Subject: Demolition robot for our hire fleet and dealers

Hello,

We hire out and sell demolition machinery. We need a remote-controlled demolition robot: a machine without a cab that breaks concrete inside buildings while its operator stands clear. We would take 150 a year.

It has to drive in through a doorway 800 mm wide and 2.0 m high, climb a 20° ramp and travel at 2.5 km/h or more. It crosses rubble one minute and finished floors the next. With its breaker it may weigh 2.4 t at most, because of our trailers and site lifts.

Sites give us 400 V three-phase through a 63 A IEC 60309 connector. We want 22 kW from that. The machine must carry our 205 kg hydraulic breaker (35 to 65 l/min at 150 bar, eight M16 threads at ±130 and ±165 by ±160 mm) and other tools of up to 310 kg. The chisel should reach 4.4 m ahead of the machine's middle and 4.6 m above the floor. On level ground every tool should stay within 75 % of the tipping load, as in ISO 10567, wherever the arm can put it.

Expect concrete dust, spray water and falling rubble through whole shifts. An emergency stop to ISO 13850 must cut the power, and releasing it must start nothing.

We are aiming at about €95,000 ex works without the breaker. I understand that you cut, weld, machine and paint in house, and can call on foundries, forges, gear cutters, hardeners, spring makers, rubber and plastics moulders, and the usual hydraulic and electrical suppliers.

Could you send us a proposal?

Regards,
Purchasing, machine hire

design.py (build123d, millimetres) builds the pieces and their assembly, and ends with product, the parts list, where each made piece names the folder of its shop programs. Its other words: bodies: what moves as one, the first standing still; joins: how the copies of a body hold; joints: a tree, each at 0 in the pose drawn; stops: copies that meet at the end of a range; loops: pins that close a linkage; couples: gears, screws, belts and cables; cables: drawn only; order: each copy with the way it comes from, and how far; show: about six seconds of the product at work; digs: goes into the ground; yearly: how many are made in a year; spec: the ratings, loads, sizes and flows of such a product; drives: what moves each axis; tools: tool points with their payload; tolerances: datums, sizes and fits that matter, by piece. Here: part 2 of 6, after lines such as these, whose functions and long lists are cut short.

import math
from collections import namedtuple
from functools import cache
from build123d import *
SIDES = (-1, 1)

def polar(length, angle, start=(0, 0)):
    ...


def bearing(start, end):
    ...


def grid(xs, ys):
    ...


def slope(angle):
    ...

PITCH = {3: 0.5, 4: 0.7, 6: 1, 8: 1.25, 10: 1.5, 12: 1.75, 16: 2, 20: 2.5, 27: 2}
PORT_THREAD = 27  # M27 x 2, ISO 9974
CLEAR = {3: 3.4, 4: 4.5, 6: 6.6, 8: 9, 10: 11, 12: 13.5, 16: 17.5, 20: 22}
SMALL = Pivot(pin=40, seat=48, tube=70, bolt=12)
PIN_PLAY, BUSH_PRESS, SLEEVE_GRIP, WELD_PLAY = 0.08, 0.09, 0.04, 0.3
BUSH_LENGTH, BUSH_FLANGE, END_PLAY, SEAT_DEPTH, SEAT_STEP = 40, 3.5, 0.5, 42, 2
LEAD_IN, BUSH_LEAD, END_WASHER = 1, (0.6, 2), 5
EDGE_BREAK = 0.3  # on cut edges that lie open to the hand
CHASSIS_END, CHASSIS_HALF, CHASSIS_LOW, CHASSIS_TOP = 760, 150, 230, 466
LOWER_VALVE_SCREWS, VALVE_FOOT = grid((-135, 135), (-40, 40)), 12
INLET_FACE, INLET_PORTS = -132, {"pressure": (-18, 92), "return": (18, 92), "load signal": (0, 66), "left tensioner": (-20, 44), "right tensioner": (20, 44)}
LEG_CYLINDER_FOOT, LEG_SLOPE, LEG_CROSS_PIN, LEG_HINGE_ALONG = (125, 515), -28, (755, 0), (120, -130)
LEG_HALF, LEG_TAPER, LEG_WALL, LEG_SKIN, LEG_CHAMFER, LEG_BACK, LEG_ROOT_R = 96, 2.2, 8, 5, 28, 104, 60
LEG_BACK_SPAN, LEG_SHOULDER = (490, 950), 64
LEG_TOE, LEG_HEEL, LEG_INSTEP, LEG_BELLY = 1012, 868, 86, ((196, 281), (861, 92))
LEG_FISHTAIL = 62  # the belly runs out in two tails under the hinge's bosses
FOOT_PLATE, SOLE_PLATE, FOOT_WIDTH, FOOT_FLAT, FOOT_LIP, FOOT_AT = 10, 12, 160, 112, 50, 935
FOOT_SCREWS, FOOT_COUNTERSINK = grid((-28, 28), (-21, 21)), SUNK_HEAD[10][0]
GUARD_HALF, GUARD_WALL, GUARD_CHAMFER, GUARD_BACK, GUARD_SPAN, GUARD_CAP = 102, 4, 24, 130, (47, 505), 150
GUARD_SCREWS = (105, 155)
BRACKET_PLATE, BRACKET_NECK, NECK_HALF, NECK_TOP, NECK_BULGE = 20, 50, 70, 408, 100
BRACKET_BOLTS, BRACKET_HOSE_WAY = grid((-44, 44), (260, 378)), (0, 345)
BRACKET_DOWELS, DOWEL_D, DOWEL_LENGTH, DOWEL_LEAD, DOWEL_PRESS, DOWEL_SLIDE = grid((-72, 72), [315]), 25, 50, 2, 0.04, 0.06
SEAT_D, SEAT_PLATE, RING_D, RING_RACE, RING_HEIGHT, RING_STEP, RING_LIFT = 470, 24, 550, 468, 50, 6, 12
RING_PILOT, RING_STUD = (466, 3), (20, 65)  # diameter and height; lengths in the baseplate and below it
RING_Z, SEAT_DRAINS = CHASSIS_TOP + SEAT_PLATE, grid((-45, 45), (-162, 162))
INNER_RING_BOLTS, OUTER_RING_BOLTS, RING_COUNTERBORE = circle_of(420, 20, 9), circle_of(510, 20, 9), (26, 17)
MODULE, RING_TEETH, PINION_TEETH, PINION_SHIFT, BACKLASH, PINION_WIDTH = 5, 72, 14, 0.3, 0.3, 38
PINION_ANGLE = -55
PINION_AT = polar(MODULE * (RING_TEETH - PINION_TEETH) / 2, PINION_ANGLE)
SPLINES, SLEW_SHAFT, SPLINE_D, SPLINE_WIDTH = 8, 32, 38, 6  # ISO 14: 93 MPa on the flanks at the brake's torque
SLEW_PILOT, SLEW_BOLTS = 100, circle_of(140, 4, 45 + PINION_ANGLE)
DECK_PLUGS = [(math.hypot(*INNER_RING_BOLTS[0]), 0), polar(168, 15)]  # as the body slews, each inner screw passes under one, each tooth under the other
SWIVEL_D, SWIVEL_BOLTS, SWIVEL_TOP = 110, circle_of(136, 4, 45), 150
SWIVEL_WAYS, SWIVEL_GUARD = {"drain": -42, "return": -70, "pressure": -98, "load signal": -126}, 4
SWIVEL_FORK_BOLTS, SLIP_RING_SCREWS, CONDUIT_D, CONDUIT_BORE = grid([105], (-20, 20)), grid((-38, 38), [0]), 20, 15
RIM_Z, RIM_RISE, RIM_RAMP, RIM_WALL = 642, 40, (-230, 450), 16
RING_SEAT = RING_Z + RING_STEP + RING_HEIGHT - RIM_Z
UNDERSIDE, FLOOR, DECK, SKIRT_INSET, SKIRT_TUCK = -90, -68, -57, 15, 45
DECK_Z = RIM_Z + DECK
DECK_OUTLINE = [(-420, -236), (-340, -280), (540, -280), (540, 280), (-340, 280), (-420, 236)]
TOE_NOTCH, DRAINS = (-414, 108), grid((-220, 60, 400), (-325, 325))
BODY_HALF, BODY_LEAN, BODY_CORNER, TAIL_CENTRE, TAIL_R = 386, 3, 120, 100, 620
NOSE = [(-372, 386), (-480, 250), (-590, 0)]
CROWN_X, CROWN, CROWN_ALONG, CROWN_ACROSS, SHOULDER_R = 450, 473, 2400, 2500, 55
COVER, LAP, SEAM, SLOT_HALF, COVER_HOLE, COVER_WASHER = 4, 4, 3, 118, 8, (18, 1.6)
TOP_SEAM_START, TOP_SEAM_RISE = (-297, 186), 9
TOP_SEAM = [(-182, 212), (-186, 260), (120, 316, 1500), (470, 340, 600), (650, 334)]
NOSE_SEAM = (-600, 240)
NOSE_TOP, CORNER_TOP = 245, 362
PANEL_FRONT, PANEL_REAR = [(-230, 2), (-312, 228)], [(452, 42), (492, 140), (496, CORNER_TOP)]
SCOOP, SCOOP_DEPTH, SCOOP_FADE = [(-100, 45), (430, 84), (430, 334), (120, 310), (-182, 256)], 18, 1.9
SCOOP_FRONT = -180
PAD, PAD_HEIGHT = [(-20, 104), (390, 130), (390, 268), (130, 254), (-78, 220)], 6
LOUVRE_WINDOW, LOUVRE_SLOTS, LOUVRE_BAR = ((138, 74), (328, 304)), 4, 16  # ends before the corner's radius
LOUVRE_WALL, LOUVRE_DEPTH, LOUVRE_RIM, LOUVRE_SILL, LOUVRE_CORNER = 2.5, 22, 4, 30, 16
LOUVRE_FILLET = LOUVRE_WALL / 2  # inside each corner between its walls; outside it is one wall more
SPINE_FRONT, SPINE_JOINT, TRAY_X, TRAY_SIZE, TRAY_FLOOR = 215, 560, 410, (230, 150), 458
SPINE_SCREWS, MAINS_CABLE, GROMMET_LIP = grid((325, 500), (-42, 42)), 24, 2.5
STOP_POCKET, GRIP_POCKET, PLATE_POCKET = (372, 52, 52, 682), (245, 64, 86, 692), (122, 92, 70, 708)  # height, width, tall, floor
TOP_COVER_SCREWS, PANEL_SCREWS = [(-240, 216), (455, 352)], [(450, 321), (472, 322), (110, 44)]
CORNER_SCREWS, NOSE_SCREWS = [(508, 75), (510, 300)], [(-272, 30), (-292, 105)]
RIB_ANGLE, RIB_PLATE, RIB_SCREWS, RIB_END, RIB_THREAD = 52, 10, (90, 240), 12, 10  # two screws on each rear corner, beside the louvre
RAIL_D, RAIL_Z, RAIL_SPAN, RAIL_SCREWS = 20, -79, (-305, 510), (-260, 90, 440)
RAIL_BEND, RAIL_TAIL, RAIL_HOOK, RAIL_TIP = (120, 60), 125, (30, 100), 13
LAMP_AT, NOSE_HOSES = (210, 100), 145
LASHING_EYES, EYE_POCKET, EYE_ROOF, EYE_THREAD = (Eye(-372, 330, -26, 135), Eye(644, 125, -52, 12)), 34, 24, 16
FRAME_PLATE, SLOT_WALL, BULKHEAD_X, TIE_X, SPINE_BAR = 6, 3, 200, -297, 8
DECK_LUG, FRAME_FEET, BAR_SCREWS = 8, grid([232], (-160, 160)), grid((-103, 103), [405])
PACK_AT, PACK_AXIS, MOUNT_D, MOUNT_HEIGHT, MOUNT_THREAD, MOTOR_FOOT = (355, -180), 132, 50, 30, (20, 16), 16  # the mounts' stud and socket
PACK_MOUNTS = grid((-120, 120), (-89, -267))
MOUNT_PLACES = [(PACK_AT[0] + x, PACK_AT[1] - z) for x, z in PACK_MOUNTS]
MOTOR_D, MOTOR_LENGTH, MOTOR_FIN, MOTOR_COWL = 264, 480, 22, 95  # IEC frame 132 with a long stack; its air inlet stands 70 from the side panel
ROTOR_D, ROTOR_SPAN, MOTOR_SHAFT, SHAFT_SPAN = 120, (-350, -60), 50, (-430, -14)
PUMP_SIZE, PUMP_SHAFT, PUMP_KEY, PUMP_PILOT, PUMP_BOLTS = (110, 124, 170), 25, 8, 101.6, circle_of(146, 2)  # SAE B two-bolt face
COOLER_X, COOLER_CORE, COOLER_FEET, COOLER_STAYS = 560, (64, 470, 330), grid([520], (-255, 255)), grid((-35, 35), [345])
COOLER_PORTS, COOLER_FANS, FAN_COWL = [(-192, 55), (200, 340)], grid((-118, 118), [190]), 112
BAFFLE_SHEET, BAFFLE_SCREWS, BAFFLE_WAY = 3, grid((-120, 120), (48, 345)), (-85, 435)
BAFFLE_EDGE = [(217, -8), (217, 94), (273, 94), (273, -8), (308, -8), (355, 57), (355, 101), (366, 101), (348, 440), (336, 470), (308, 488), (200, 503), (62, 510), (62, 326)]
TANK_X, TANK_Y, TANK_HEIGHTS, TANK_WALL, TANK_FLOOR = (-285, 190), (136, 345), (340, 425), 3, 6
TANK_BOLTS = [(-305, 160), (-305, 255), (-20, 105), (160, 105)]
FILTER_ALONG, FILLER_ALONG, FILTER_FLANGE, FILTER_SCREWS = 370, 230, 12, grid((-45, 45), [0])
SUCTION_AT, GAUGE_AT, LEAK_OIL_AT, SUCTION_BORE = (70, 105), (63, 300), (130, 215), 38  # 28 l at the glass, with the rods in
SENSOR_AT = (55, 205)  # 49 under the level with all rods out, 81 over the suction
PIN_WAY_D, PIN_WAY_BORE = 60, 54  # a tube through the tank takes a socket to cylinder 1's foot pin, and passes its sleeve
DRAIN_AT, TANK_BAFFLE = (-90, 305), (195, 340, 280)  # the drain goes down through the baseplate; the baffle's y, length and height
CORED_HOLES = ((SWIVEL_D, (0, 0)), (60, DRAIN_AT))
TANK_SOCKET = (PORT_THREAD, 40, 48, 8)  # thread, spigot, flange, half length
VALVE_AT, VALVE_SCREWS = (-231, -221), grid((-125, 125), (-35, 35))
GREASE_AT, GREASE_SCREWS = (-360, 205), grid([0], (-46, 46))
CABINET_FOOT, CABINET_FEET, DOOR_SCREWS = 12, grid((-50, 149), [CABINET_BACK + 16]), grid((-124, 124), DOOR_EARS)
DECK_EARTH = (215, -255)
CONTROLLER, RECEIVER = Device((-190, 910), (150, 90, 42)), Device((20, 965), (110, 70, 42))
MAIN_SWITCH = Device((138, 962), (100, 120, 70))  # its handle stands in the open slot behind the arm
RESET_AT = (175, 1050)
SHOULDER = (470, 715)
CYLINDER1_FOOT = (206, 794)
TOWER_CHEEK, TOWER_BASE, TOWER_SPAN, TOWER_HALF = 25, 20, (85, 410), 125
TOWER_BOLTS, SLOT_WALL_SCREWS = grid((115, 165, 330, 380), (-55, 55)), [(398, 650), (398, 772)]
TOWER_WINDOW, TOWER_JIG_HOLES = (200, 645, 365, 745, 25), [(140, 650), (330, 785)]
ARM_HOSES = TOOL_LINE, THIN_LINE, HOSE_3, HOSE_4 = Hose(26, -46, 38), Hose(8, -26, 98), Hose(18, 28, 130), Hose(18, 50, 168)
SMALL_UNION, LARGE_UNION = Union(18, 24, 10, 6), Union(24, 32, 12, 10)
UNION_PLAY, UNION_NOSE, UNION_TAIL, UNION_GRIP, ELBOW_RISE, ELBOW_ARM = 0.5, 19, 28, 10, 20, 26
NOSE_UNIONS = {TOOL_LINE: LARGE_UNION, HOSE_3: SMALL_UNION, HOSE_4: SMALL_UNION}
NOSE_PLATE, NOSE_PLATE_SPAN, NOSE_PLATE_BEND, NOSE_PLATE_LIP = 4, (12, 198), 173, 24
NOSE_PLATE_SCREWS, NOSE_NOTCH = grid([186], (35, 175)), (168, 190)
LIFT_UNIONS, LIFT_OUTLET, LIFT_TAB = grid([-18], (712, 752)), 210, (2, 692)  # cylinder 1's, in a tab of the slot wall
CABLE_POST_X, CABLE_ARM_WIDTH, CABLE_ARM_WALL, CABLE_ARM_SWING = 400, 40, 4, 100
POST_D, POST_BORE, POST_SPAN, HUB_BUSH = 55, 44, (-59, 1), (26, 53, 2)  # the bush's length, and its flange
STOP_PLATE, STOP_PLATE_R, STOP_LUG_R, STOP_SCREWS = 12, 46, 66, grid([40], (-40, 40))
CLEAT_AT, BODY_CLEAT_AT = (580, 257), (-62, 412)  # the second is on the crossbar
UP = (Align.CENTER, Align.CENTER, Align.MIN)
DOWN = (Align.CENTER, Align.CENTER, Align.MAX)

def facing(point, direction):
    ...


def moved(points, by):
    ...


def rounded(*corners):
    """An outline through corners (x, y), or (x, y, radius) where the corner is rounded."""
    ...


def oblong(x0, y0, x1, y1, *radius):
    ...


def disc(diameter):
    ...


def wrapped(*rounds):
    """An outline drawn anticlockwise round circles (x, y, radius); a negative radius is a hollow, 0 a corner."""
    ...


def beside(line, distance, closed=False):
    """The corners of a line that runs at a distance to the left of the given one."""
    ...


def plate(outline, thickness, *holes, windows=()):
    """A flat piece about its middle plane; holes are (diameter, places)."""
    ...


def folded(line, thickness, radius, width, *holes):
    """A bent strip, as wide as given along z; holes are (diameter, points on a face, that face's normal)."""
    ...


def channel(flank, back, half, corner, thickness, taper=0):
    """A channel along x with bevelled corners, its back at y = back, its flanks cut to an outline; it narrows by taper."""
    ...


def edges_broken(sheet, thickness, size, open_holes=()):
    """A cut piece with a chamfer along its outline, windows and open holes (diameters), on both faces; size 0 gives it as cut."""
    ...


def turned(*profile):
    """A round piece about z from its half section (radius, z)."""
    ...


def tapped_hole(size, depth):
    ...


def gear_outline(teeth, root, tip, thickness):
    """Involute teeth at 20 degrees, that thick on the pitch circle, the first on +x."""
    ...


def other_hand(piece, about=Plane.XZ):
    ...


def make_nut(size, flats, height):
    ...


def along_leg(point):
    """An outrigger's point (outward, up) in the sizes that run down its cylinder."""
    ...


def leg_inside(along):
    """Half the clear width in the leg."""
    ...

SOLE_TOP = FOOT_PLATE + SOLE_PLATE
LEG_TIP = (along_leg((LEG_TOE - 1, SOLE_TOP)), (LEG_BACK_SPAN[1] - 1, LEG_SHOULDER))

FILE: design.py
def make_bracket_neck():
    _, z = BRACKET_DOWELS[0]
    half = [(NECK_HALF, CHASSIS_LOW + 8, 6), (NECK_BULGE, z - 20, 20), (NECK_BULGE, z + 15, 20), (NECK_HALF, NECK_TOP - 8, 6)]
    outline = rounded(*half, *[(-a, b, r) for a, b, r in half[::-1]])
    return plate(outline, BRACKET_NECK, (CLEAR[20], BRACKET_BOLTS), (44, [BRACKET_HOSE_WAY]), (DOWEL_D, BRACKET_DOWELS))


def make_leg_shell(edge_break=EDGE_BREAK):
    start, end = LEG_BACK_SPAN
    corners = [along_leg((LEG_HEEL + 4, LEG_INSTEP)), along_leg((LEG_HEEL, SOLE_TOP)), along_leg((LEG_TOE, SOLE_TOP)),
               (end, LEG_SHOULDER), (end, LEG_BACK + 5), (start, LEG_BACK + 5), (start, LEG_SHOULDER)]

    def on_flank(along, up):
        return (along - leg_inside(along) * slope(LEG_TAPER)) * math.cos(math.radians(LEG_TAPER)), up

    with BuildSketch() as flank:
        add(wrapped((*on_flank(*LEG_HINGE_ALONG), LEG_ROOT_R), *[(*on_flank(*corner), 0) for corner in corners], (206, -10, 25)))
        with Locations(on_flank(*LEG_HINGE_ALONG), on_flank(*LEG_CROSS_PIN)):
            Circle(SMALL.tube / 2 + WELD_PLAY, mode=Mode.SUBTRACT)
    return edges_broken(channel(flank.sketch, LEG_BACK, LEG_HALF, LEG_CHAMFER, LEG_WALL, LEG_TAPER), LEG_WALL, edge_break)


def make_leg_belly():
    root, tip = [leg_inside(along_leg(point)[0]) - 0.05 for point in LEG_BELLY]
    length = math.dist(*LEG_BELLY)
    return plate(rounded((0, -root), (length, -tip), (length, tip), (0, root)), LEG_SKIN, (2 * LEG_FISHTAIL, [(0, 0)]))


def make_leg_tip():
    low, high = [leg_inside(point[0]) - 0.05 for point in LEG_TIP]
    height = math.dist(*LEG_TIP)
    half = [(1, 34), (1, low), (height + 5, high), (height + 30, high - 24)]
    return plate(rounded(*half, *[(x, -y) for x, y in half[::-1]], (84, -34, 22), (84, 34, 22)), LEG_SKIN)


def make_leg_sole():
    return plate(oblong(-FOOT_FLAT / 2 + 6, -66, FOOT_FLAT / 2 - 6, 66, 4), SOLE_PLATE, (CLEAR[10], FOOT_SCREWS))


def make_foot():
    # The foot rolls on its turned-up lips instead of hinging
    heel, toe = (-FOOT_FLAT / 2, 0), (FOOT_FLAT / 2, 0)
    with BuildPart() as foot:
        add(folded([polar(FOOT_LIP, 162, heel), heel, toe, polar(FOOT_LIP, 18, toe)], FOOT_PLATE, 15, FOOT_WIDTH))
        with Locations(*[facing((x, 0, z), (0, -1, 0)) for x, z in FOOT_SCREWS]):
            CounterSinkHole(CLEAR[10] / 2, FOOT_COUNTERSINK / 2, counter_sink_angle=90)  # ISO 10642
    return foot.part


GUARD_BROW = (GUARD_SPAN[0] - 5, GUARD_BACK - 3)


def make_leg_guard(edge_break=EDGE_BREAK):
    (start, end), shoulder = GUARD_SPAN, GUARD_BACK - GUARD_CHAMFER - 10
    nape = polar(GUARD_CAP, 180 - LEG_SLOPE, GUARD_BROW)
    flank = rounded((end - 25, 14, 8), (end, shoulder), (end, GUARD_BACK + 5), (start, GUARD_BACK + 5), (start, shoulder), (GUARD_BROW[0], shoulder),
                    nape, (-25, -62, 15), (150, -20, 40), (200, 14, 40))
    with BuildPart() as guard:
        add(channel(flank, GUARD_BACK, GUARD_HALF, GUARD_CHAMFER, GUARD_WALL))
        for s in SIDES:
            extrude(Pos(0, 0, s * (GUARD_HALF - GUARD_WALL / 2)) * rounded((GUARD_BROW[0], shoulder), GUARD_BROW, nape), amount=GUARD_WALL / 2, both=True)
        with Locations(*[facing((x, GUARD_BACK, 0), (0, 1, 0)) for x in GUARD_SCREWS]):
            Hole(CLEAR[10] / 2, GUARD_WALL)
    return edges_broken(guard.part, GUARD_WALL, edge_break)


def make_leg_guard_cap():
    return plate(oblong(0, GUARD_WALL - GUARD_HALF, GUARD_CAP, GUARD_HALF - GUARD_WALL), GUARD_WALL)


# ---------------------------------------------------------------- slew
PINION_R = MODULE * (PINION_TEETH / 2 + PINION_SHIFT)
PINION_TOOTH = MODULE * (math.pi / 2 + 2 * PINION_SHIFT * slope(20))


def make_slew_inner_ring():
    race, gear_r = RING_RACE / 2, MODULE * (RING_TEETH / 2 + PINION_SHIFT)
    with BuildPart() as ring:
        add(turned((0, 0), (race - 1, 0), (race - 1, 18), (race + 9, 28), (race - 1, 38), (race - 1, RING_HEIGHT), (0, RING_HEIGHT)))
        extrude(gear_outline(RING_TEETH, gear_r - 0.8 * MODULE, gear_r + 1.25 * MODULE, PINION_TOOTH + BACKLASH), amount=RING_HEIGHT, mode=Mode.SUBTRACT)
        with Locations(*[(x, y, RING_HEIGHT) for x, y in INNER_RING_BOLTS]):
            CounterBoreHole(CLEAR[16] / 2, RING_COUNTERBORE[0] / 2, RING_COUNTERBORE[1])
    return ring.part


def make_slew_outer_ring():
    race, top = RING_RACE / 2 + 0.05, RING_STEP + RING_HEIGHT
    with BuildPart() as ring:
        add(turned((race - 1, RING_LIFT), (RING_D / 2, RING_LIFT), (RING_D / 2, top), (race - 0.5, top), (race - 1, top - 0.5), (race - 1, 38), (race + 9, 28), (race - 1, 18)))
        with Locations(*[(x, y, top) for x, y in OUTER_RING_BOLTS]):
            Hole(CLEAR[16] / 2)
    return ring.part


def make_outer_ring_stud():
    sunk, free = RING_STUD
    return turned((0, -free), (7, -free), (8, 1 - free), (8, sunk), (0, sunk))


def spline(play=0, tip_play=0):
    """It centres on its inner diameter."""
    with BuildSketch() as outline:
        Circle((SLEW_SHAFT - play) / 2)
        with PolarLocations(SLEW_SHAFT / 2, SPLINES):
            RectangleRounded(SPLINE_D - SLEW_SHAFT - tip_play, SPLINE_WIDTH - play, 0.5)
    return outline.sketch


def make_slew_pinion():
    outline = gear_outline(PINION_TEETH, PINION_R - 1.25 * MODULE, PINION_R + MODULE, PINION_TOOTH - BACKLASH)
    return plate(outline, PINION_WIDTH, windows=[spline()])


def make_pinion_washer():
    return plate(disc(48), END_WASHER, (CLEAR[10], [(0, 0)]))


SLEW_PORTS = Rot(0, 0, PINION_ANGLE - 90) * Pos(68, 0, 220)


def make_slew_motor():
    """Its origin is the flange's face on the deck."""
    pilot = SLEW_PILOT / 2 - 0.03
    with BuildPart() as motor:
        add(turned((21.05, -36), (pilot - 1, -36), (pilot, -35), (pilot, 0), (82, 0), (82, 16), (56, 16), (56, 120), (58, 122), (58, 175), (50, 180), (50, 255),
                   (44, 262), (0, 262), (0, 100.5), (21.05, 100.5)))
        with Locations(SLEW_PORTS):
            Box(36, 70, 56, align=(Align.MAX, Align.CENTER, Align.CENTER))  # cross-port relief valves
        with Locations(*[(x, y, 16) for x, y in SLEW_BOLTS]):
            Hole(CLEAR[12] / 2, 16)
    return motor.part


PINION_Z = RING_Z + 13  # its lower face


def make_slew_motor_shaft():
    end, r = PINION_Z + 1 - DECK_Z, SLEW_SHAFT / 2 - 0.02
    shoulder = end - 1 + PINION_WIDTH
    with BuildPart() as shaft:
        add(turned((0, end), (r - 1, end), (r, end + 1), (r, shoulder), (21, shoulder), (21, 100), (0, 100)))
        extrude(Pos(0, 0, shoulder) * spline(0.06, 0.35), amount=PINION_WIDTH - 2, dir=(0, 0, -1))
        with Locations(facing((0, 0, end), (0, 0, -1))):
            Hole(5, 24)
    return shaft.part


def make_swivel_housing():
    r = SWIVEL_D / 2
    with BuildPart() as housing:
        add(turned((CONDUIT_D / 2, -160), (r, -160), (r, 0), (78, 0), (78, 12), (35.05, 12), (35.05, -145), (CONDUIT_D / 2, -145)))
        for level in SWIVEL_WAYS.values():
            with Locations((0, 0, level)):
                Cylinder(41, 14, mode=Mode.SUBTRACT)  # ring grooves
        with Locations(*[(x, y, 12) for x, y in SWIVEL_BOLTS]):
            Hole(CLEAR[10] / 2, 12)
    return housing.part


def make_swivel_spool():
    bore = CONDUIT_D / 2 + 1
    with BuildPart() as spool:
        add(turned((bore, -144.5), (35, -144.5), (35, 12.5), (48, 12.5), (48, SWIVEL_TOP), (bore, SWIVEL_TOP)))
        with Locations((44, 0, DECK_Z - RING_Z + 4)):
            Box(20, 20.4, 30, mode=Mode.SUBTRACT)  # the driver's tongue lies here
        with Locations(*[(x, y, SWIVEL_TOP) for x, y in SLIP_RING_SCREWS]):
            Hole(3, 14)
    return spool.part


def make_swivel_driver():
    return plate(rounded((37, -10, 2), (70, -10, 8), (85, -36, 8), (122, -36, 8), (122, 36, 8), (85, 36, 8), (70, 10, 8), (37, 10, 2)), DECK_LUG, (CLEAR[10], SWIVEL_FORK_BOLTS))


def make_swivel_guard():
    """A roof against rubble over the slip ring: x to the rear, y up from the driver."""
    return folded([(-45, 118), (58, 118), (58, 0), (122, 0)], SWIVEL_GUARD, 8, 72, (CLEAR[10], [(x, 0, y) for x, y in SWIVEL_FORK_BOLTS], (0, -1, 0)))


def make_deck_seal():
    return turned((47.5, 4), (57.5, 4), (57.5, 19), (47.5, 19))  # keeps grit out of the slew gear


def make_slip_ring_case():
    bore = CONDUIT_D / 2 + 0.05
    with BuildPart() as case:
        add(turned((bore, 0), (46, 0), (46, 5), (30, 5), (30, 62), (0, 62), (0, 55), (20, 55), (20, 8), (bore, 8)))
        with Locations(*[(x, y, 5) for x, y in SLIP_RING_SCREWS]):
            Hole(CLEAR[6] / 2, 5)
    return case.part


def make_slip_ring_core():
    end, r, bore = -SWIVEL_TOP - 160, CONDUIT_D / 2, CONDUIT_BORE / 2
    return turned((bore, end), (r, end), (r, 8.5), (19.9, 8.5), (19.9, 54.5), (bore, 54.5))


def valve_block(sections, screws):
    """A sectional proportional valve: inlet and end plates on feet, two solenoids and two ports to each section."""
    length = 2 * screws[-1][0] - 26
    with BuildPart() as block:
        Box(length + 52, 100, VALVE_FOOT, align=UP)
        Box(length, 100, 110, align=UP)
        with Locations((0, 0, 60)):
            with GridLocations(length / (sections + 0.5), 0, sections, 1):
                Cylinder(15, 170, rotation=(90, 0, 0))
        with BuildSketch(Plane.XY.offset(110)):
            with GridLocations(length / (sections + 0.5), 50, sections, 2):
                RegularPolygon(13, 6)
        extrude(amount=16)
        with Locations(*[(x, y, VALVE_FOOT) for x, y in screws]):
            Hole(CLEAR[8] / 2, VALVE_FOOT)
    return block.part


def make_lower_valve_block():
    with BuildPart() as block:
        add(valve_block(6, LOWER_VALVE_SCREWS))
        with BuildSketch(Plane.YZ.offset(INLET_FACE)):
            with Locations(*INLET_PORTS.values()):
                RegularPolygon(11, 6)
        extrude(amount=12)
    return block.part


def make_upper_valve_block():
    return valve_block(6, VALVE_SCREWS)


# ---------------------------------------------------------------- baseplate and covers
def body_plan(inset, tuck=0):
    """The body seen from above, so far inside its skin; tuck draws the tail forward."""
    half, radius, centre = BODY_HALF - inset, TAIL_R - inset, TAIL_CENTRE - tuck
    tail = centre + math.sqrt(radius ** 2 - half ** 2)
    nose = beside([(0, BODY_HALF), *NOSE, *[(x, -y) for x, y in NOSE[-2::-1]], (0, -BODY_HALF)], inset)[1:-1]
    with BuildSketch() as plan:
        with BuildLine():
            Polyline((tail, half), *nose, (tail, -half))
            ThreePointArc((tail, -half), (centre + radius, 0), (tail, half))
        make_face()
        fillet(plan.vertices(), BODY_CORNER - inset)
    return plan.sketch


@cache
def hood(inset):
    """The solid within the body's skin, less inset: leaning walls, a doubly crowned top and a round shoulder."""
    axis, reach = Axis((CROWN_X, 0, CROWN - CROWN_ALONG), (0, 1, 0)), BODY_HALF + 60
    eaves = CROWN - CROWN_ACROSS + math.sqrt((CROWN_ACROSS - inset) ** 2 - reach ** 2)
    with BuildSketch(Plane.YZ.offset(CROWN_X)) as crown:
        with BuildLine():
            Polyline((-reach, eaves), (-reach, -600), (reach, -600), (reach, eaves))
            ThreePointArc((reach, eaves), (0, CROWN - inset), (-reach, eaves))
        make_face()
    with BuildPart() as solid:
        extrude(Pos(0, 0, -60) * body_plan(inset - 60 * slope(BODY_LEAN)), amount=CROWN + 100, dir=(0, 0, 1), taper=BODY_LEAN)
        revolve(crown.sketch.rotate(axis, -45), axis, 70, mode=Mode.INTERSECT)
        fillet(solid.faces().sort_by(Axis.Z)[-1].edges(), SHOULDER_R - inset)
    return solid.part


def flank(side):
    """The flat side of the body: x to the rear, y up, z to the left."""
    return Pos(0, side * BODY_HALF, 0) * Rot(90 + side * BODY_LEAN, 0, 0)

def on_nose(side, across, up):
    """A place on the nose cover's inner facet, z outward."""
    way = bearing(NOSE[1], NOSE[2])
    start = polar(LAP + up * slope(BODY_LEAN), way + 90, NOSE[1])
    x, y = polar(1, way - 90)
    return facing((start[0] + (across - start[1]) / slope(way), side * across, up), (x, side * y, slope(BODY_LEAN)))


CORNER_Y = BODY_HALF - BODY_CORNER
CORNER_X = TAIL_CENTRE + math.sqrt((TAIL_R - BODY_CORNER) ** 2 - CORNER_Y ** 2)
RIB_HOLES = [facing((BODY_CORNER - LAP - up * slope(BODY_LEAN), up, 0), (1, slope(BODY_LEAN), 0)) for up in RIB_SCREWS]


def rear_corner(side):
    """An upright plane through the axis of a rear corner: x outward, y up."""
    return Pos(CORNER_X, side * CORNER_Y) * Rot(0, 0, side * RIB_ANGLE) * Rot(90, 0, 0)


def left_skin(inset, outline):
    """The part of the left half's skin that lies within an outline seen from the side."""
    with BuildPart() as skin:
        add(hood(inset))
        add(hood(inset + COVER), mode=Mode.SUBTRACT)
        extrude(Plane.XZ.offset(SLOT_HALF) * outline, amount=BODY_HALF, dir=(0, -1, 0), mode=Mode.INTERSECT)
    return skin.part


def flank_holes(points):
    return [flank(-1) * Pos(x, y, 1) for x, y in points]


EYE_SEATS = [Pos(eye.x, s * eye.y, eye.roof) * Rot(0, 0, s * eye.faces) for eye in LASHING_EYES for s in SIDES]


def baseplate_hollow():
    inner, share = LAP + RIM_WALL, FLOOR / UNDERSIDE
    with BuildPart() as hollow:
        loft([Pos(0, 0, FLOOR) * body_plan(inner + share * SKIRT_INSET + 3, share * SKIRT_TUCK), body_plan(inner)], ruled=True)
        fillet(hollow.edges().group_by(Axis.Z)[0], 6)
        with Locations(*EYE_SEATS):
            with Locations((0, 0, EYE_ROOF)):
                Cone(EYE_POCKET + 17, EYE_POCKET + 13, 100, align=DOWN, mode=Mode.SUBTRACT)
    return hollow.part


def baseplate_casting(stock=0):
    """The baseplate before its holes; stock stands on the deck and the ring seat."""
    inner, (ramp_start, ramp_end) = LAP + RIM_WALL, RIM_RAMP
    with BuildPart() as casting:
        extrude(body_plan(LAP), amount=RIM_RISE, dir=(0, 0, 1), taper=BODY_LEAN)
        loft([body_plan(inner), Pos(0, 0, RIM_RISE) * body_plan(inner - 2)], ruled=True, mode=Mode.SUBTRACT)
        extrude(Plane.XZ * rounded((ramp_start, 0), (900, 0), (900, RIM_RISE), (ramp_end, RIM_RISE)), amount=500, both=True, mode=Mode.INTERSECT)
        loft([Pos(0, 0, UNDERSIDE) * body_plan(LAP + SKIRT_INSET, SKIRT_TUCK), body_plan(LAP)], ruled=True)
        add(baseplate_hollow(), mode=Mode.SUBTRACT)
        with Locations(*EYE_SEATS):
            Cone(EYE_POCKET + 4, EYE_POCKET, 100, align=DOWN, mode=Mode.SUBTRACT)
        extrude(Pos(0, 0, FLOOR - 1) * rounded(*[(x, y, 37) for x, y in beside(DECK_OUTLINE, -2, closed=True)]), amount=DECK + stock - FLOOR + 1, dir=(0, 0, 1), taper=10)
        pilot, tip, rim = RING_PILOT[0] / 2, RING_SEAT - RING_PILOT[1], RING_D / 2
        seat = [(rim, tip)] if stock else [(pilot, tip), (pilot, RING_SEAT), (rim + 1.5, RING_SEAT)]
        add(turned((pilot - 8, UNDERSIDE + 1), (pilot - 5, tip), *seat, (rim + 5, UNDERSIDE + 1)))
        notch_x, notch_half = TOE_NOTCH
        extrude(Pos(0, 0, 1) * oblong(-700, -notch_half, notch_x, notch_half, 15), amount=100, dir=(0, 0, -1), taper=-2, mode=Mode.SUBTRACT)
        for diameter, place in CORED_HOLES:
            with Locations((*place, UNDERSIDE - 1)):
                Cone(diameter / 2, diameter / 2 + 2, 45, align=UP, mode=Mode.SUBTRACT)
    return casting.part


DECK_THREADS = {
    16: [(-x, y) for x, y in TOWER_BOLTS],
    12: moved(SLEW_BOLTS, PINION_AT),
    10: [*SWIVEL_FORK_BOLTS, *FRAME_FEET, *COOLER_FEET, *TANK_BOLTS, *MOUNT_PLACES],
    8: [*moved(VALVE_SCREWS, VALVE_AT), *moved(GREASE_SCREWS, GREASE_AT), *CABINET_FEET, DECK_EARTH],
}
DECK_THREAD_DEPTH = {16: DECK - UNDERSIDE, 12: 23, 10: 22, 8: 18}
SKIRT_LEAN = math.degrees(math.atan(SKIRT_INSET / -UNDERSIDE))
SKIRT_AT_RAIL = BODY_HALF - LAP + RAIL_Z * slope(SKIRT_LEAN)
RAIL_Y = SKIRT_AT_RAIL + RAIL_D / 2 / math.cos(math.radians(SKIRT_LEAN))


def make_baseplate():
    with BuildPart() as base:
        add(baseplate_casting())
        thread = tapped_hole(16, RING_STUD[0] + PITCH[16])
        with Locations(*[facing((x, y, RING_SEAT), (0, 0, -1)) for x, y in OUTER_RING_BOLTS]):
            add(thread, mode=Mode.SUBTRACT)
        with Locations(*[(x, y, DECK) for x, y in DECK_PLUGS]):
            Hole(PORT_THREAD / 2, DECK - UNDERSIDE)
        with Locations(*[(x, y, FLOOR) for x, y in DRAINS]):
            Hole(CLEAR[8] / 2, FLOOR - UNDERSIDE)
        with Locations((*PINION_AT, DECK)):
            Hole(SLEW_PILOT / 2, 50)
        for size, places in DECK_THREADS.items():
            thread = tapped_hole(size, DECK_THREAD_DEPTH[size])
            with Locations(*[(x, y, DECK) for x, y in places]):
                add(thread, mode=Mode.SUBTRACT)
        with Locations(*[facing((x, s * (SKIRT_AT_RAIL + 1), RAIL_Z), (0, s, 0)) for s in SIDES for x in RAIL_SCREWS]):
            add(thread, mode=Mode.SUBTRACT)
        with Locations(*EYE_SEATS):
            Hole(EYE_THREAD / 2, EYE_ROOF)
    return base.part


def make_lashing_eye():
    with BuildPart() as eye:
        add(turned((0, -EYE_ROOF), (EYE_THREAD / 2, -EYE_ROOF), (EYE_THREAD / 2, 0), (17.5, 0), (17.5, 6), (10, 11), (0, 11)))
        with Locations((0, 0, 31)):
            Torus(23.5, 6, rotation=(0, 90, 0))
    return eye.part


def make_bumper_rail():
    (start, end), (radius, angle) = RAIL_SPAN, RAIL_BEND
    with BuildPart() as rail:
        with BuildLine() as path:
            straight = Line((start, 0), (end, 0))
            bend = JernArc(straight @ 1, (1, 0), radius, angle)
            tail = PolarLine(bend @ 1, RAIL_TAIL, angle)
            hook = JernArc(tail @ 1, tail % 1, *RAIL_HOOK)
            PolarLine(hook @ 1, RAIL_TIP, angle + RAIL_HOOK[1])
        with BuildSketch(Plane.YZ.offset(start)):
            Circle(RAIL_D / 2)
        sweep(path=path.wire())
        with Locations(*[facing((x, 0, 0), (0, 1, 0)) for x in RAIL_SCREWS]):
            Cylinder(CLEAR[8] / 2, RAIL_D + 2, mode=Mode.SUBTRACT)
    return rail.part


TOP_COVER_SEAT = Pos(TOP_SEAM_START[0], 0, TOP_SEAM_START[1]) * Rot(0, -TOP_SEAM_RISE, 0)  # the plane of its lowest edges
TOP_SEAM_END = (TOP_SEAM[-1][0], TOP_SEAM_START[1] + (TOP_SEAM[-1][0] - TOP_SEAM_START[0]) * slope(TOP_SEAM_RISE))
TOP_COVER_EDGE = [NOSE_SEAM, TOP_SEAM_START, polar(118, TOP_SEAM_RISE, TOP_SEAM_START), (*TOP_SEAM[1], 8), *TOP_SEAM[2:-1], TOP_SEAM_END]


def top_cover_outline():
    return rounded(*TOP_COVER_EDGE, polar(200, TOP_SEAM_RISE, TOP_SEAM_END), (850, 600), (NOSE_SEAM[0], 600))


@cache
def make_left_top_cover():
    with BuildPart() as in_body:
        add(left_skin(0, top_cover_outline()))
        with Locations(*flank_holes(TOP_COVER_SCREWS)):
            Hole(COVER_HOLE / 2, 12)
    with BuildPart() as cover:
        add(in_body.part.transform_shape(Plane(TOP_COVER_SEAT).forward_transform))
    return cover.part


def make_right_top_cover():
    return other_hand(make_left_top_cover())


def panel_relief(inset):
    """The solid behind the side panel's face, less inset: a scoop that fades to the rear, with a raised pad in it."""
    floor = Pos(SCOOP_FRONT, 0, -SCOOP_DEPTH - inset) * Rot(0, -SCOOP_FADE, 0) * Pos(-SCOOP_FRONT, 0, 0)
    shift = inset * slope(22.5)

    def rim(corners, inward, radius):
        return rounded(*[(x, y, radius - inward) for x, y in beside(corners, inward, closed=True)])

    with BuildPart() as pad:
        loft([floor * Pos(0, 0, -3) * rim(PAD, shift - 3, 24), floor * Pos(0, 0, PAD_HEIGHT) * rim(PAD, shift + PAD_HEIGHT, 24)], ruled=True)
        fillet(pad.faces().filter_by(lambda face: face.normal_at().Z > 0.9)[0].edges(), 8 - inset)
    with BuildPart() as scoop:
        loft([floor * rim(SCOOP, SCOOP_DEPTH - shift, 32), floor * Pos(0, 0, 30) * rim(SCOOP, SCOOP_DEPTH - shift - 30, 32)], ruled=True)
        add(pad.part, mode=Mode.SUBTRACT)
    with BuildPart() as solid:
        extrude(Pos(0, 0, -inset) * oblong(-350, -40, 535, CORNER_TOP + 40, 20), amount=36, dir=(0, 0, -1), taper=-10)
        add(scoop.part, mode=Mode.SUBTRACT)
    return solid.part


def side_panel_outline():
    return rounded(PANEL_FRONT[0], *PANEL_REAR, (120, 338), (-200, 282), (-215, 240, 8), PANEL_FRONT[1])


@cache
def make_left_side_panel():
    with BuildPart() as panel:
        add(panel_relief(0))
        add(panel_relief(COVER), mode=Mode.SUBTRACT)
        extrude(side_panel_outline(), amount=30, both=True, mode=Mode.INTERSECT)
        with Locations(*TOP_COVER_SCREWS, *PANEL_SCREWS):
            Hole(COVER_HOLE / 2)
    return panel.part


def make_right_side_panel():
    return other_hand(make_left_side_panel(), Plane.XY)


def louvre_opening(grow, short=0):
    """The louvre's outline, seen from behind; short keeps it off the corner."""
    (near, low), (far, high) = LOUVRE_WINDOW
    return oblong(short - far - grow, low - grow, -near + grow, high + grow, LOUVRE_CORNER + grow)


CORNER_EDGE = moved(PANEL_REAR, (SEAM, 0))
NOSE_EDGE = moved(PANEL_FRONT, (-SEAM, 0))
THIN_GROMMET = THIN_LINE.d + 10
NOSE_HOLES = [(16.5, *LAMP_AT), *[(COVER_HOLE, *screw) for screw in NOSE_PLATE_SCREWS]]


def rear_cover_outline():
    return rounded(*CORNER_EDGE, (800, CORNER_TOP), (800, CORNER_EDGE[0][1]))


def nose_cover_outline():
    return rounded(*NOSE_EDGE, (NOSE_EDGE[1][0], NOSE_TOP), (-700, NOSE_TOP), (-700, NOSE_EDGE[0][1]))


def nose_notch():
    """Seen from behind. It is open to the slot and below, so that the cover comes off past the hoses"""
    across, up = NOSE_NOTCH
    return oblong(-across, -60, 0, up, 12)


@cache
def make_left_rear_cover():
    with BuildPart() as cover:
        add(left_skin(LAP, rear_cover_outline()))
        extrude(Plane.YZ.offset(550) * louvre_opening(0), amount=250, mode=Mode.SUBTRACT)
        with Locations(*flank_holes(CORNER_SCREWS), *[rear_corner(-1) * hole for hole in RIB_HOLES]):
            Hole(COVER_HOLE / 2, 12)
    return cover.part


def make_right_rear_cover():
    return other_hand(make_left_rear_cover())


def round_the_tail(*section):
    """A section of (height, depth behind the rear cover), swept along the tail's curve."""
    corners = [(TAIL_CENTRE + TAIL_R - LAP - COVER - 0.1 - depth - up * slope(BODY_LEAN), up) for up, depth in section]
    return revolve(Plane.XZ * rounded(*corners), Axis((TAIL_CENTRE, 0, 0), (0, 0, -1)), 45, mode=Mode.PRIVATE)


def tail_layer(start, end):
    return round_the_tail((0, start), (400, start), (400, end), (0, end))


@cache
def louvre_relief(inset):
    """The solid behind the louvre's face, less inset: slots with sloping sills, draft on their other sides, and round corners and mouths."""
    ((near, low), (far, high)), rim = LOUVRE_WINDOW, LOUVRE_RIM - 1 - inset
    pitch, depths = (high - low - 2 * LOUVRE_RIM + LOUVRE_BAR) / LOUVRE_SLOTS, (-2, LOUVRE_DEPTH + 5)
    with BuildPart() as slots:
        for k in range(LOUVRE_SLOTS):
            start = low + LOUVRE_RIM + k * pitch
            sill = [(start - inset / math.cos(math.radians(LOUVRE_SILL)) + depth * slope(LOUVRE_SILL), depth) for depth in depths]
            head = [(start + pitch - LOUVRE_BAR - 2 + inset - depth * slope(3), depth) for depth in depths]
            add(round_the_tail(*sill, *head[::-1]))
        extrude(Plane.YZ.offset(TAIL_CENTRE + TAIL_R) * oblong(rim - far, 0, -near - rim, CORNER_TOP), amount=150, dir=(-1, 0, 0), taper=1, mode=Mode.INTERSECT)
        corners = slots.edges().filter_by(lambda edge: abs((edge % 0.5).X) > 0.8).sort_by(Axis.Z)
        fillet(corners[:2] + corners[-2:], LOUVRE_CORNER - LOUVRE_RIM + inset)
        fillet(corners[2:-2], LOUVRE_FILLET + inset)
    with BuildPart() as solid:
        add(tail_layer(inset, 150))
        add(slots.part, mode=Mode.SUBTRACT)
        mouths = [edge for face in solid.faces() for mouth in face.inner_wires() for edge in mouth.edges()]
        fillet(mouths, LOUVRE_FILLET + LOUVRE_WALL - inset)
    return solid.part


@cache
def make_left_louvre():
    with BuildPart() as louvre:
        add(louvre_relief(0))
        add([louvre_relief(LOUVRE_WALL), tail_layer(LOUVRE_DEPTH, 160)], mode=Mode.SUBTRACT)
        with BuildSketch(Plane.YZ.offset(500)):
            add([louvre_opening(-0.5), louvre_opening(8, 24)])  # the flange is glued behind the cover
        extrude(amount=300, dir=(1, 0, 0), mode=Mode.INTERSECT)
    return louvre.part


def make_right_louvre():
    return other_hand(make_left_louvre())


@cache
def make_left_nose_cover():
    with BuildPart() as cover:
        add(left_skin(LAP, nose_cover_outline()))
        extrude(Plane.YZ.offset(-600) * nose_notch(), amount=200, mode=Mode.SUBTRACT)
        with Locations(*flank_holes(NOSE_SCREWS)):
            Hole(COVER_HOLE / 2, 12)
        for diameter, *place in NOSE_HOLES:
            with Locations(on_nose(-1, *place)):
                Hole(diameter / 2, 12)
    return cover.part


def make_right_nose_cover():
    return other_hand(make_left_nose_cover())


@cache
def spine_relief(inset):
    """The hood less inset, with the tray on top and the three pockets in its tail."""
    grow = inset * slope(22.5)
    with BuildPart() as solid:
        add(hood(inset))
        with BuildSketch(Plane.XY.offset(TRAY_FLOOR - inset)):
            with Locations((TRAY_X, 0)):
                RectangleRounded(TRAY_SIZE[0] + 2 * grow, TRAY_SIZE[1] + 2 * grow, 16 + grow)
        extrude(amount=40, taper=-45, mode=Mode.SUBTRACT)
        for up, width, tall, floor in (STOP_POCKET, GRIP_POCKET, PLATE_POCKET):
            with BuildSketch(Plane.YZ.offset(floor - inset)):
                with Locations((0, up)):
                    RectangleRounded(width + 2 * grow, tall + 2 * grow, 12 + grow)
            extrude(amount=30, taper=-45, mode=Mode.SUBTRACT)
    return solid.part


def spine_skin(start, end):
    with BuildPart() as skin:
        add(spine_relief(0))
        add(spine_relief(COVER), mode=Mode.SUBTRACT)
        extrude(Plane.XZ * oblong(start, RIM_RISE + 2, end, 600), amount=SLOT_HALF - SEAM, both=True, mode=Mode.INTERSECT)
    return skin.part


TAIL_SCREWS = [GRIP_POCKET[0] + rise for rise in (-30, 30)]
TAIL_HOLES = [(22.5, STOP_POCKET[3], STOP_POCKET[0]), *[(COVER_HOLE, GRIP_POCKET[3], up) for up in TAIL_SCREWS]]  # 22 mm panel hole, IEC 60947-5-1


def post_window():
    return wrapped(*moved([(0, 0, POST_D / 2 + 3), *[(x, y, 12) for x, y in STOP_SCREWS]], (CABLE_POST_X, 0)))


def make_spine_cover():
    with BuildPart() as cover:
        add(spine_skin(SPINE_FRONT, SPINE_JOINT - 1))  # parted from the tail cover so that each leaves its tool
        extrude(post_window(), amount=CROWN, dir=(0, 0, 1), mode=Mode.SUBTRACT)
        with Locations(*[(x, y, TRAY_FLOOR) for x, y in SPINE_SCREWS]):
            Hole(COVER_HOLE / 2, COVER)
    return cover.part


def make_tail_cover():
    with BuildPart() as cover:
        add(spine_skin(SPINE_JOINT, 800))
        for diameter, floor, up in TAIL_HOLES:
            with Locations(facing((floor, 0, up), (1, 0, 0))):
                Hole(diameter / 2, COVER)
    return cover.part


# ---------------------------------------------------------------- hood frame
FRAME_INSET = LAP + COVER
BAR_TOP = TRAY_FLOOR - COVER


def frame_half(up):
    """Half the clear width between the side frames."""
    return BODY_HALF - FRAME_INSET - FRAME_PLATE - 0.05 - up * slope(BODY_LEAN)


def make_side_frame():
    outline = rounded((-305, 12, 5), (-230, 12), (450, RIM_RISE + 10), (520, RIM_RISE + 10, 5), (520, 368, 5), (120, 350), (-305, 272, 5))
    window = rounded((-108, 40, 20), (70, 54), (150, 60), (436, 80, 20), (436, 338, 20), (120, 316), (-192, 260, 20))
    return plate(outline, FRAME_PLATE, (6, TOP_COVER_SCREWS + PANEL_SCREWS + CORNER_SCREWS + NOSE_SCREWS),
                 (PIN_WAY_D, [(-CYLINDER1_FOOT[0], CYLINDER1_FOOT[1] - RIM_Z)]), windows=[window])


def make_bulkhead():
    outline = rounded((90, 15), (112, -15), (130, DECK), (275, DECK), (frame_half(40) - 40, 20), (frame_half(40), 40), (frame_half(60), 60), (frame_half(80) - 18, 80),
                      (frame_half(305) - 18, 305), (frame_half(324), 324), (frame_half(352), 352), (310, 385), (130, 385, 10), (125, 436), (90, 436, 10))
    return plate(outline, FRAME_PLATE, (6, BAR_SCREWS[1:]), windows=[oblong(135, 0, 305, 345, 25)])


def make_crossbar():
    return plate(oblong(-SLOT_HALF, 385, SLOT_HALF, BAR_TOP - SPINE_BAR, 8), SPINE_BAR, (CLEAR[6], [*BAR_SCREWS, BODY_CLEAT_AT]))


def device_screws(device):
    return moved(grid([0], [s * (device.size[1] / 2 + 8) for s in SIDES]), device.at)


MODULE_SCREWS = device_screws(CONTROLLER) + device_screws(RECEIVER) + device_screws(MAIN_SWITCH)


def make_slot_wall():
    low, glass, brow = DECK_Z + TOWER_BASE + 2, GAUGE_AT[0], DECK_Z + TANK_FLOOR + GAUGE_AT[1] + 24
    arch = [(glass - 24, 870, 8), (glass - 24, brow, 20), (glass + 24, brow, 20), (glass + 24, 870, 8)]  # shows the oil level
    tab = [(-70, LIFT_TAB[1], 10), (*LIFT_TAB, 12), (LIFT_TAB[0], 870, 20)]
    outline = rounded((-514, low + 45, 4), (-430, low + 45), (-410, low), (-70, low), *tab, *arch, (192, 870, 20), (192, low + 20), (BULKHEAD_X, low + 20),
                      (BULKHEAD_X, 1078), (0, 1058), (-250, 996), (-470, 912), (-514, 845, 10))
    return plate(outline, SLOT_WALL, (72, [(-x, z) for x, z in (SHOULDER, CYLINDER1_FOOT)]), (CLEAR[8], [(-x, z) for x, z in SLOT_WALL_SCREWS]),
                 (CLEAR[4], MODULE_SCREWS), (22.5, [MAIN_SWITCH.at, RESET_AT]), (SMALL_UNION.thread + UNION_PLAY, LIFT_UNIONS), windows=[oblong(*TOWER_WINDOW).mirror(Plane.YZ)])


def nose_plate(side, up=sum(NOSE_PLATE_SPAN) / 2):
    """On the bend of the plate behind the nose cover: x to the right, y forward, z up the bend."""
    low, here = [(on_nose(side, NOSE_PLATE_BEND, level) * Pos(0, 0, -COVER)).position for level in (0, up)]
    return Plane(here, x_dir=(0, 1, 0), z_dir=here - low).location


def nose_port(side, hose):
    """Where a hose meets that plate's face, z forward."""
    bend = nose_plate(side, hose.up)
    return bend * Pos(side * NOSE_HOSES - bend.position.Y, 0, 0) * Rot(-90, 0, 0) * Rot(0, 0, 30)


@cache
def make_right_nose_plate():
    frame, (low, high) = nose_plate(1), NOSE_PLATE_SPAN
    own, root = Plane(frame), SLOT_HALF - frame.position.Y
    screws = [frame.inverse() * on_nose(1, *screw) * Pos(0, 0, -COVER) for screw in NOSE_PLATE_SCREWS]
    outward = Plane(screws[0]).z_dir
    holes = {THIN_LINE: THIN_GROMMET, **{hose: union.thread + UNION_PLAY for hose, union in NOSE_UNIONS.items()}}
    ports = [(hole, [own.to_local_coords(nose_port(1, hose).position)], (0, 1, 0)) for hose, hole in holes.items()]
    lip = (NOSE_PLATE_LIP * outward.Y, -NOSE_PLATE_LIP * outward.X)
    with BuildPart() as piece:
        add(folded([lip, (0, 0), (root, 0)], NOSE_PLATE, 8, high - low, *ports, (6, [screw.position for screw in screws], outward)))
        with BuildSketch(Plane.XZ):
            with Locations((root, SHOULDER[1] - RIM_Z - frame.position.Z)):
                RectangleRounded(16, 44, 5)  # clears the shoulder pin's sleeve
        extrude(amount=NOSE_PLATE, mode=Mode.SUBTRACT)
    return piece.part


def make_left_nose_plate():
    return other_hand(make_right_nose_plate(), Plane.YZ)


def make_bulkhead_union(union):
    r, bore = union.thread / 2, union.bore / 2
    with BuildPart() as fitting:
        add(make_nut(union.bore, union.flats, 7))
        add(turned((bore, -UNION_TAIL), (r, -UNION_TAIL), (r, UNION_NOSE), (bore, UNION_NOSE)))
    return fitting.part


def make_swivel_elbow():
    """Its origin is on the union's end; the hose leaves along x."""
    thread, _, bore, _ = SMALL_UNION
    with BuildPart() as elbow:
        add(Pos(0, 0, -UNION_GRIP) * make_nut(thread, 22, UNION_GRIP))
        Cylinder(10.5, ELBOW_RISE + 10, align=UP)
        with Locations(facing((0, 0, ELBOW_RISE), (1, 0, 0))):
            Cylinder(thread / 2, ELBOW_ARM, align=UP)
            Cylinder(bore / 2, ELBOW_ARM, align=UP, mode=Mode.SUBTRACT)
        Cylinder(bore / 2 + 0.5, ELBOW_RISE + 6, align=UP, mode=Mode.SUBTRACT)
    return elbow.part


def make_frame_tie():
    return plate(rounded((SLOT_HALF, 225), (frame_half(225), 225), (frame_half(265), 265), (SLOT_HALF, 265)), FRAME_PLATE)


def make_frame_foot():
    back = BULKHEAD_X + FRAME_PLATE - FRAME_FEET[0][0]
    return plate(rounded((back, -25), (20, -25, 8), (20, 25, 8), (back, 25)), DECK_LUG, (CLEAR[10], [(0, 0)]))


def make_spine_bar():
    stay, front = DECK + COOLER_STAYS[0][1], BULKHEAD_X + FRAME_PLATE
    top = [(diameter, [(x, BAR_TOP, y) for x, y in places], (0, 1, 0)) for diameter, places in ((6, SPINE_SCREWS), (POST_D + WELD_PLAY, [(CABLE_POST_X, 0)]), (CLEAR[12], moved(STOP_SCREWS, (CABLE_POST_X, 0))))]
    return folded([(COOLER_X, stay - 16), (COOLER_X, BAR_TOP), (front, BAR_TOP)], SPINE_BAR, 18, 120, *top,
                  (CLEAR[8], [(COOLER_X, stay, y) for y, _ in COOLER_STAYS], (1, 0, 0)))


# ---------------------------------------------------------------- power pack: z from the motor's flange toward the pump
def make_motor_stator():
    """The pump bolts straight to its end shield."""
    r, shell, cowl, pilot = MOTOR_D / 2, MOTOR_D / 2 - MOTOR_FIN, MOTOR_COWL - MOTOR_LENGTH, PUMP_PILOT / 2
    (rear, front), bore, gap, end = ROTOR_SPAN, MOTOR_SHAFT / 2 + 0.05, ROTOR_D / 2 + 0.5, SHAFT_SPAN[0] - END_PLAY
    sole, instep = -PACK_AXIS, MOTOR_FOOT - PACK_AXIS
    with BuildPart() as motor:
        add(turned((bore, -10), (pilot, -10), (pilot, -LEAD_IN), (pilot + LEAD_IN, 0), (88, 0), (88, -12), (118, -40), (118, -50), (shell, -50), (shell, cowl), (r, cowl),
                   (r, 20 - MOTOR_LENGTH), (r - 20, -MOTOR_LENGTH), (0, -MOTOR_LENGTH), (0, end), (bore, end),
                   (bore, rear - END_PLAY), (gap, rear - END_PLAY), (gap, front + END_PLAY), (bore, front + END_PLAY)))
        with Locations((0, 0, cowl + 5)):
            with PolarLocations(r - MOTOR_FIN / 2 - 1, 24, 7.5):
                Box(MOTOR_FIN + 2, 4, -cowl - 60, align=UP)  # cooling fins
        with Locations((0, 0, -MOTOR_LENGTH)):
            with GridLocations(0, 18, 1, 8):
                Box(160, 10, 6, align=UP, mode=Mode.SUBTRACT)  # air inlet
        with Locations((0, r + 5, -170)):
            Box(120, 80, 130)  # terminal box
        for z in {z for _, z in PACK_MOUNTS}:
            extrude(Pos(0, 0, z) * rounded((-r, sole), (r, sole), (r, instep), (80, instep), (60, -85), (-60, -85), (-80, instep), (-r, instep)), amount=MOUNT_D / 2, both=True)
        with Locations(*[facing((x, instep, z), (0, 1, 0)) for x, z in PACK_MOUNTS]):
            Hole(CLEAR[10] / 2, MOTOR_FOOT)
        with Locations(*[(math.copysign(r, x), instep, z) for x, z in PACK_MOUNTS]):
            Box(2 * MOTOR_FIN - 1, MOTOR_D, 22, align=(Align.CENTER, Align.MIN, Align.CENTER), mode=Mode.SUBTRACT)  # the fins stop above each screw
        with Locations(*PUMP_BOLTS):
            Hole(6, 24)
    return motor.part


def make_motor_rotor():
    """The end of its shaft is hollow, and takes the pump's shaft and key."""
    (rear, front), (tail, nose), r, core, bore, floor = ROTOR_SPAN, SHAFT_SPAN, MOTOR_SHAFT / 2, ROTOR_D / 2, PUMP_SHAFT / 2, -56
    with BuildPart() as rotor:
        add(turned((0, tail), (r, tail), (r, rear), (core, rear), (core, front), (r, front), (r, nose), (bore + LEAD_IN, nose), (bore, nose - LEAD_IN), (bore, floor), (0, floor)))
        with Locations((bore - 1, 0, floor)):
            Box(8.6, PUMP_KEY, nose - floor, align=UP, mode=Mode.SUBTRACT)
    return rotor.part


def make_pump_housing():
    wide, high, length = PUMP_SIZE
    with BuildPart() as pump:
        with BuildSketch():
            SlotOverall(176, 60)
            Circle(60)
        extrude(amount=14)
        Cylinder(PUMP_PILOT / 2 - 0.03, 9, align=DOWN)
        extrude(Pos(0, 0, 14) * oblong(-wide / 2, -high / 2, wide / 2, high / 2, 28), amount=length - 14)
        with Locations((0, high / 2 + 18, length - 55)):
            Box(50, 40, 90)  # load-sensing and power regulator
        with Locations(*[(x, y, 14) for x, y in PUMP_BOLTS]):
            Hole(CLEAR[12] / 2, 14)
        add(turned((0, -9), (15.05, -9), (15.05, 50), (38.5, 50), (38.5, 125), (0, 125)), mode=Mode.SUBTRACT)
    return pump.part


def make_pump_shaft():
    r = PUMP_SHAFT / 2
    with BuildPart() as shaft:
        add(turned((0, -53), (r, -53), (r, -13), (15, -13), (15, 50.5), (38, 50.5), (38, 124.5), (0, 124.5)))
        with Locations((r - 1, 0, -33)):
            Box(8, PUMP_KEY - 0.02, 32)
    return shaft.part


def make_rubber_mount():
    (stud_end, socket), r = MOUNT_THREAD, MOUNT_D / 2
    return turned((0, -stud_end), (5, -stud_end), (5, 0), (r, 0), (r, MOUNT_HEIGHT), (5, MOUNT_HEIGHT), (5, MOUNT_HEIGHT - socket), (0, MOUNT_HEIGHT - socket))

def make_oil_cooler():
    """Its origin is on the deck under the core's front face."""
    deep, wide, high = COOLER_CORE
    with BuildPart() as cooler:
        with Locations((deep / 2, 0, 30)):
            Box(deep, wide, high, align=UP)
        with Locations(*[(deep, s * 125, 75 + 20 * k) for s in SIDES for k in range(13)]):
            Box(16, 200, 10, mode=Mode.SUBTRACT)  # air ways between the tubes
        with Locations(*[facing((0, y, z), (-1, 0, 0)) for y, z in COOLER_FANS]):
            Cylinder(FAN_COWL, 50, align=UP)
            Cylinder(FAN_COWL - 6, 50, align=UP, mode=Mode.SUBTRACT)
            Cylinder(42, 58, align=UP)
            with PolarLocations(70, 7):
                with Locations(Location((0, 0, 28), (35, 0, 0))):
                    Box(62, 44, 3)
        for x, y in COOLER_FEET:
            extrude(Plane.XZ.offset(-y + math.copysign(10, y)) * rounded((x - COOLER_X - 16, 0), (5, 0), (30, 45), (30, 90), (-8, 90), (-8, 8), (x - COOLER_X - 16, 8)), amount=24, both=True)
        with Locations(*[(x - COOLER_X, y, 8) for x, y in COOLER_FEET]):
            Hole(CLEAR[10] / 2, 8)
        with Locations(*[facing((0, y, z), (-1, 0, 0)) for y, z in COOLER_STAYS + BAFFLE_SCREWS]):
            Hole(4, 16)
        with Locations(*[facing((deep, 0, up - DECK), (1, 0, 0)) for up in TAIL_SCREWS]):
            Hole(3, 14)
    return cooler.part


def make_cooler_baffle():
    """It shuts the hood round the core: the fans draw from the arm's slot, and the hot air can leave only by the louvres."""
    outline = rounded(*BAFFLE_EDGE, *[(-y, z) for y, z in BAFFLE_EDGE[::-1]])
    return plate(outline, BAFFLE_SHEET, (CLEAR[8], BAFFLE_SCREWS), (36, COOLER_PORTS), (12, [BAFFLE_WAY]), windows=[wrapped(*[(*fan, FAN_COWL + 2) for fan in COOLER_FANS])])


def make_corner_rib():
    """It stands on the cooler's baffle, and takes the rear cover's corner screws in its edge"""
    root = (COOLER_X - CORNER_X) / math.cos(math.radians(RIB_ANGLE)) + RIB_PLATE / 2 * slope(RIB_ANGLE)
    low, high = RIB_SCREWS[0] - RIB_END, RIB_SCREWS[1] + RIB_END
    edge = [(math.sqrt((BODY_CORNER - FRAME_INSET - up * slope(BODY_LEAN)) ** 2 - (RIB_PLATE / 2) ** 2), up, 4) for up in (low, high)]
    with BuildPart() as rib:
        add(plate(rounded((root, low), *edge, (root, high)), RIB_PLATE))
        with Locations(*[hole * Pos(0, 0, -COVER) for hole in RIB_HOLES]):
            add(tapped_hole(6, RIB_THREAD), mode=Mode.SUBTRACT)
    return rib.part


TANK_LID = list(zip(TANK_X, TANK_HEIGHTS))
TANK_LINE = [(TANK_X[1], 0), *TANK_LID[::-1], (TANK_X[0], 0)]
TANK_WIDTH = TANK_Y[1] - TANK_Y[0] - 2 * TANK_WALL
PIN_WAY = (-CYLINDER1_FOOT[0], CYLINDER1_FOOT[1] - DECK_Z - TANK_FLOOR)


def on_tank_lid(along, across=0):
    return (*polar(along, bearing(*TANK_LID), TANK_LID[0]), across)


def make_tank_wrapper():
    up = (*polar(1, bearing(*TANK_LID) + 90), 0)
    return folded(TANK_LINE, TANK_WALL, 6, TANK_WIDTH, (66, [on_tank_lid(FILTER_ALONG)], up), (40.3, [on_tank_lid(FILLER_ALONG)], up))


def tank_side(*holes):
    return plate(rounded(TANK_LINE[0], (*TANK_LINE[1], 9), (*TANK_LINE[2], 9), TANK_LINE[3]), TANK_WALL, (PIN_WAY_D + WELD_PLAY, [PIN_WAY]), *holes)


def make_tank_outer_side():
    return tank_side()


def make_tank_inner_side():
    return tank_side((40.3, [SUCTION_AT, GAUGE_AT, LEAK_OIL_AT, SENSOR_AT]))


def make_tank_tube():
    return plate(disc(PIN_WAY_D), TANK_WIDTH + 2 * TANK_WALL, (PIN_WAY_BORE, [(0, 0)]))


def make_tank_floor():
    (front, rear), (inner, outer) = TANK_X, TANK_Y
    outline = rounded((front - 36, inner - 5, 8), (-45, inner - 5, 8), (-45, 86, 8), (rear + 5, 86, 8), (rear + 5, outer), (front - 5, outer), (front - 36, outer - 50, 8))
    return plate(outline, TANK_FLOOR, (CLEAR[10], TANK_BOLTS), (40.3, [DRAIN_AT]))


def make_tank_baffle():
    """It stands between the return and the suction, so that the oil goes the tank's length and back."""
    _, length, height = TANK_BAFFLE
    return plate(rounded((-length, 0), (0, 0), (0, height), (-length, height, 20)), TANK_WALL)


def make_tank_socket():
    thread, spigot, flange, half = TANK_SOCKET
    return turned((thread / 2, -half), (spigot / 2, -half), (spigot / 2, 0), (flange / 2, 0), (flange / 2, half - LEAD_IN), (flange / 2 - LEAD_IN, half), (thread / 2, half))


def make_filter_flange():
    return plate(disc(116), FILTER_FLANGE, (66, [(0, 0)]), (8, FILTER_SCREWS))


def make_return_filter():
    with BuildPart() as unit:
        add(turned((0, -230), (32, -230), (32, 0), (55, 0), (55, 10), (35, 10), (35, 38), (30, 44), (0, 44)))
        with Locations(*[(x, y, 10) for x, y in FILTER_SCREWS]):
            Hole(CLEAR[8] / 2, 10)
    return unit.part


def make_breather():
    return turned((0, -14), (PORT_THREAD / 2, -14), (PORT_THREAD / 2, 0), (18, 0), (18, 10), (30, 12), (30, 36), (24, 42), (0, 42))


def make_sight_glass():
    return turned((0, -14), (PORT_THREAD / 2, -14), (PORT_THREAD / 2, 0), (19, 0), (19, 8), (14, 11), (0, 11))


def make_oil_sensor():
    with BuildPart() as sensor:
        add(make_drain_plug())
        add(turned((0, -42), (5, -42), (5, 0), (7, 0), (7, 24), (0, 24)))  # probe and plug
    return sensor.part


def make_suction_nipple():
    (_, spigot, flange, half), r = TANK_SOCKET, SUCTION_BORE / 2
    return turned((r - 2, -half), (spigot / 2, -half), (spigot / 2, 0), (flange / 2, 0), (flange / 2, 5), (r, 5), (r, 38), (r + 1, 38), (r - 0.5, 45), (r - 2, 45))


def make_drain_plug():
    with BuildPart() as plug:
        add(make_nut(12, 27, 11))
        add(turned((0, -14), (PORT_THREAD / 2, -14), (PORT_THREAD / 2, 0), (16, 0), (16, 3), (7, 3), (7, 11), (0, 11)))
    return plug.part


def make_leak_oil_nipple():
    return turned((9.5, -14), (PORT_THREAD / 2, -14), (PORT_THREAD / 2, 0), (19, 0), (19, 10), (15, 10), (15, 30), (9.5, 30))


def make_grease_pump():
    with BuildPart() as pump:
        extrude(oblong(-30, -60, 30, 60, 10), amount=8)
        add(turned((0, 8), (30, 8), (30, 70), (36, 74), (36, 200), (30, 208), (0, 208)))
        with Locations(*[(x, y, 8) for x, y in GREASE_SCREWS]):
            Hole(CLEAR[8] / 2, 8)
    return pump.part
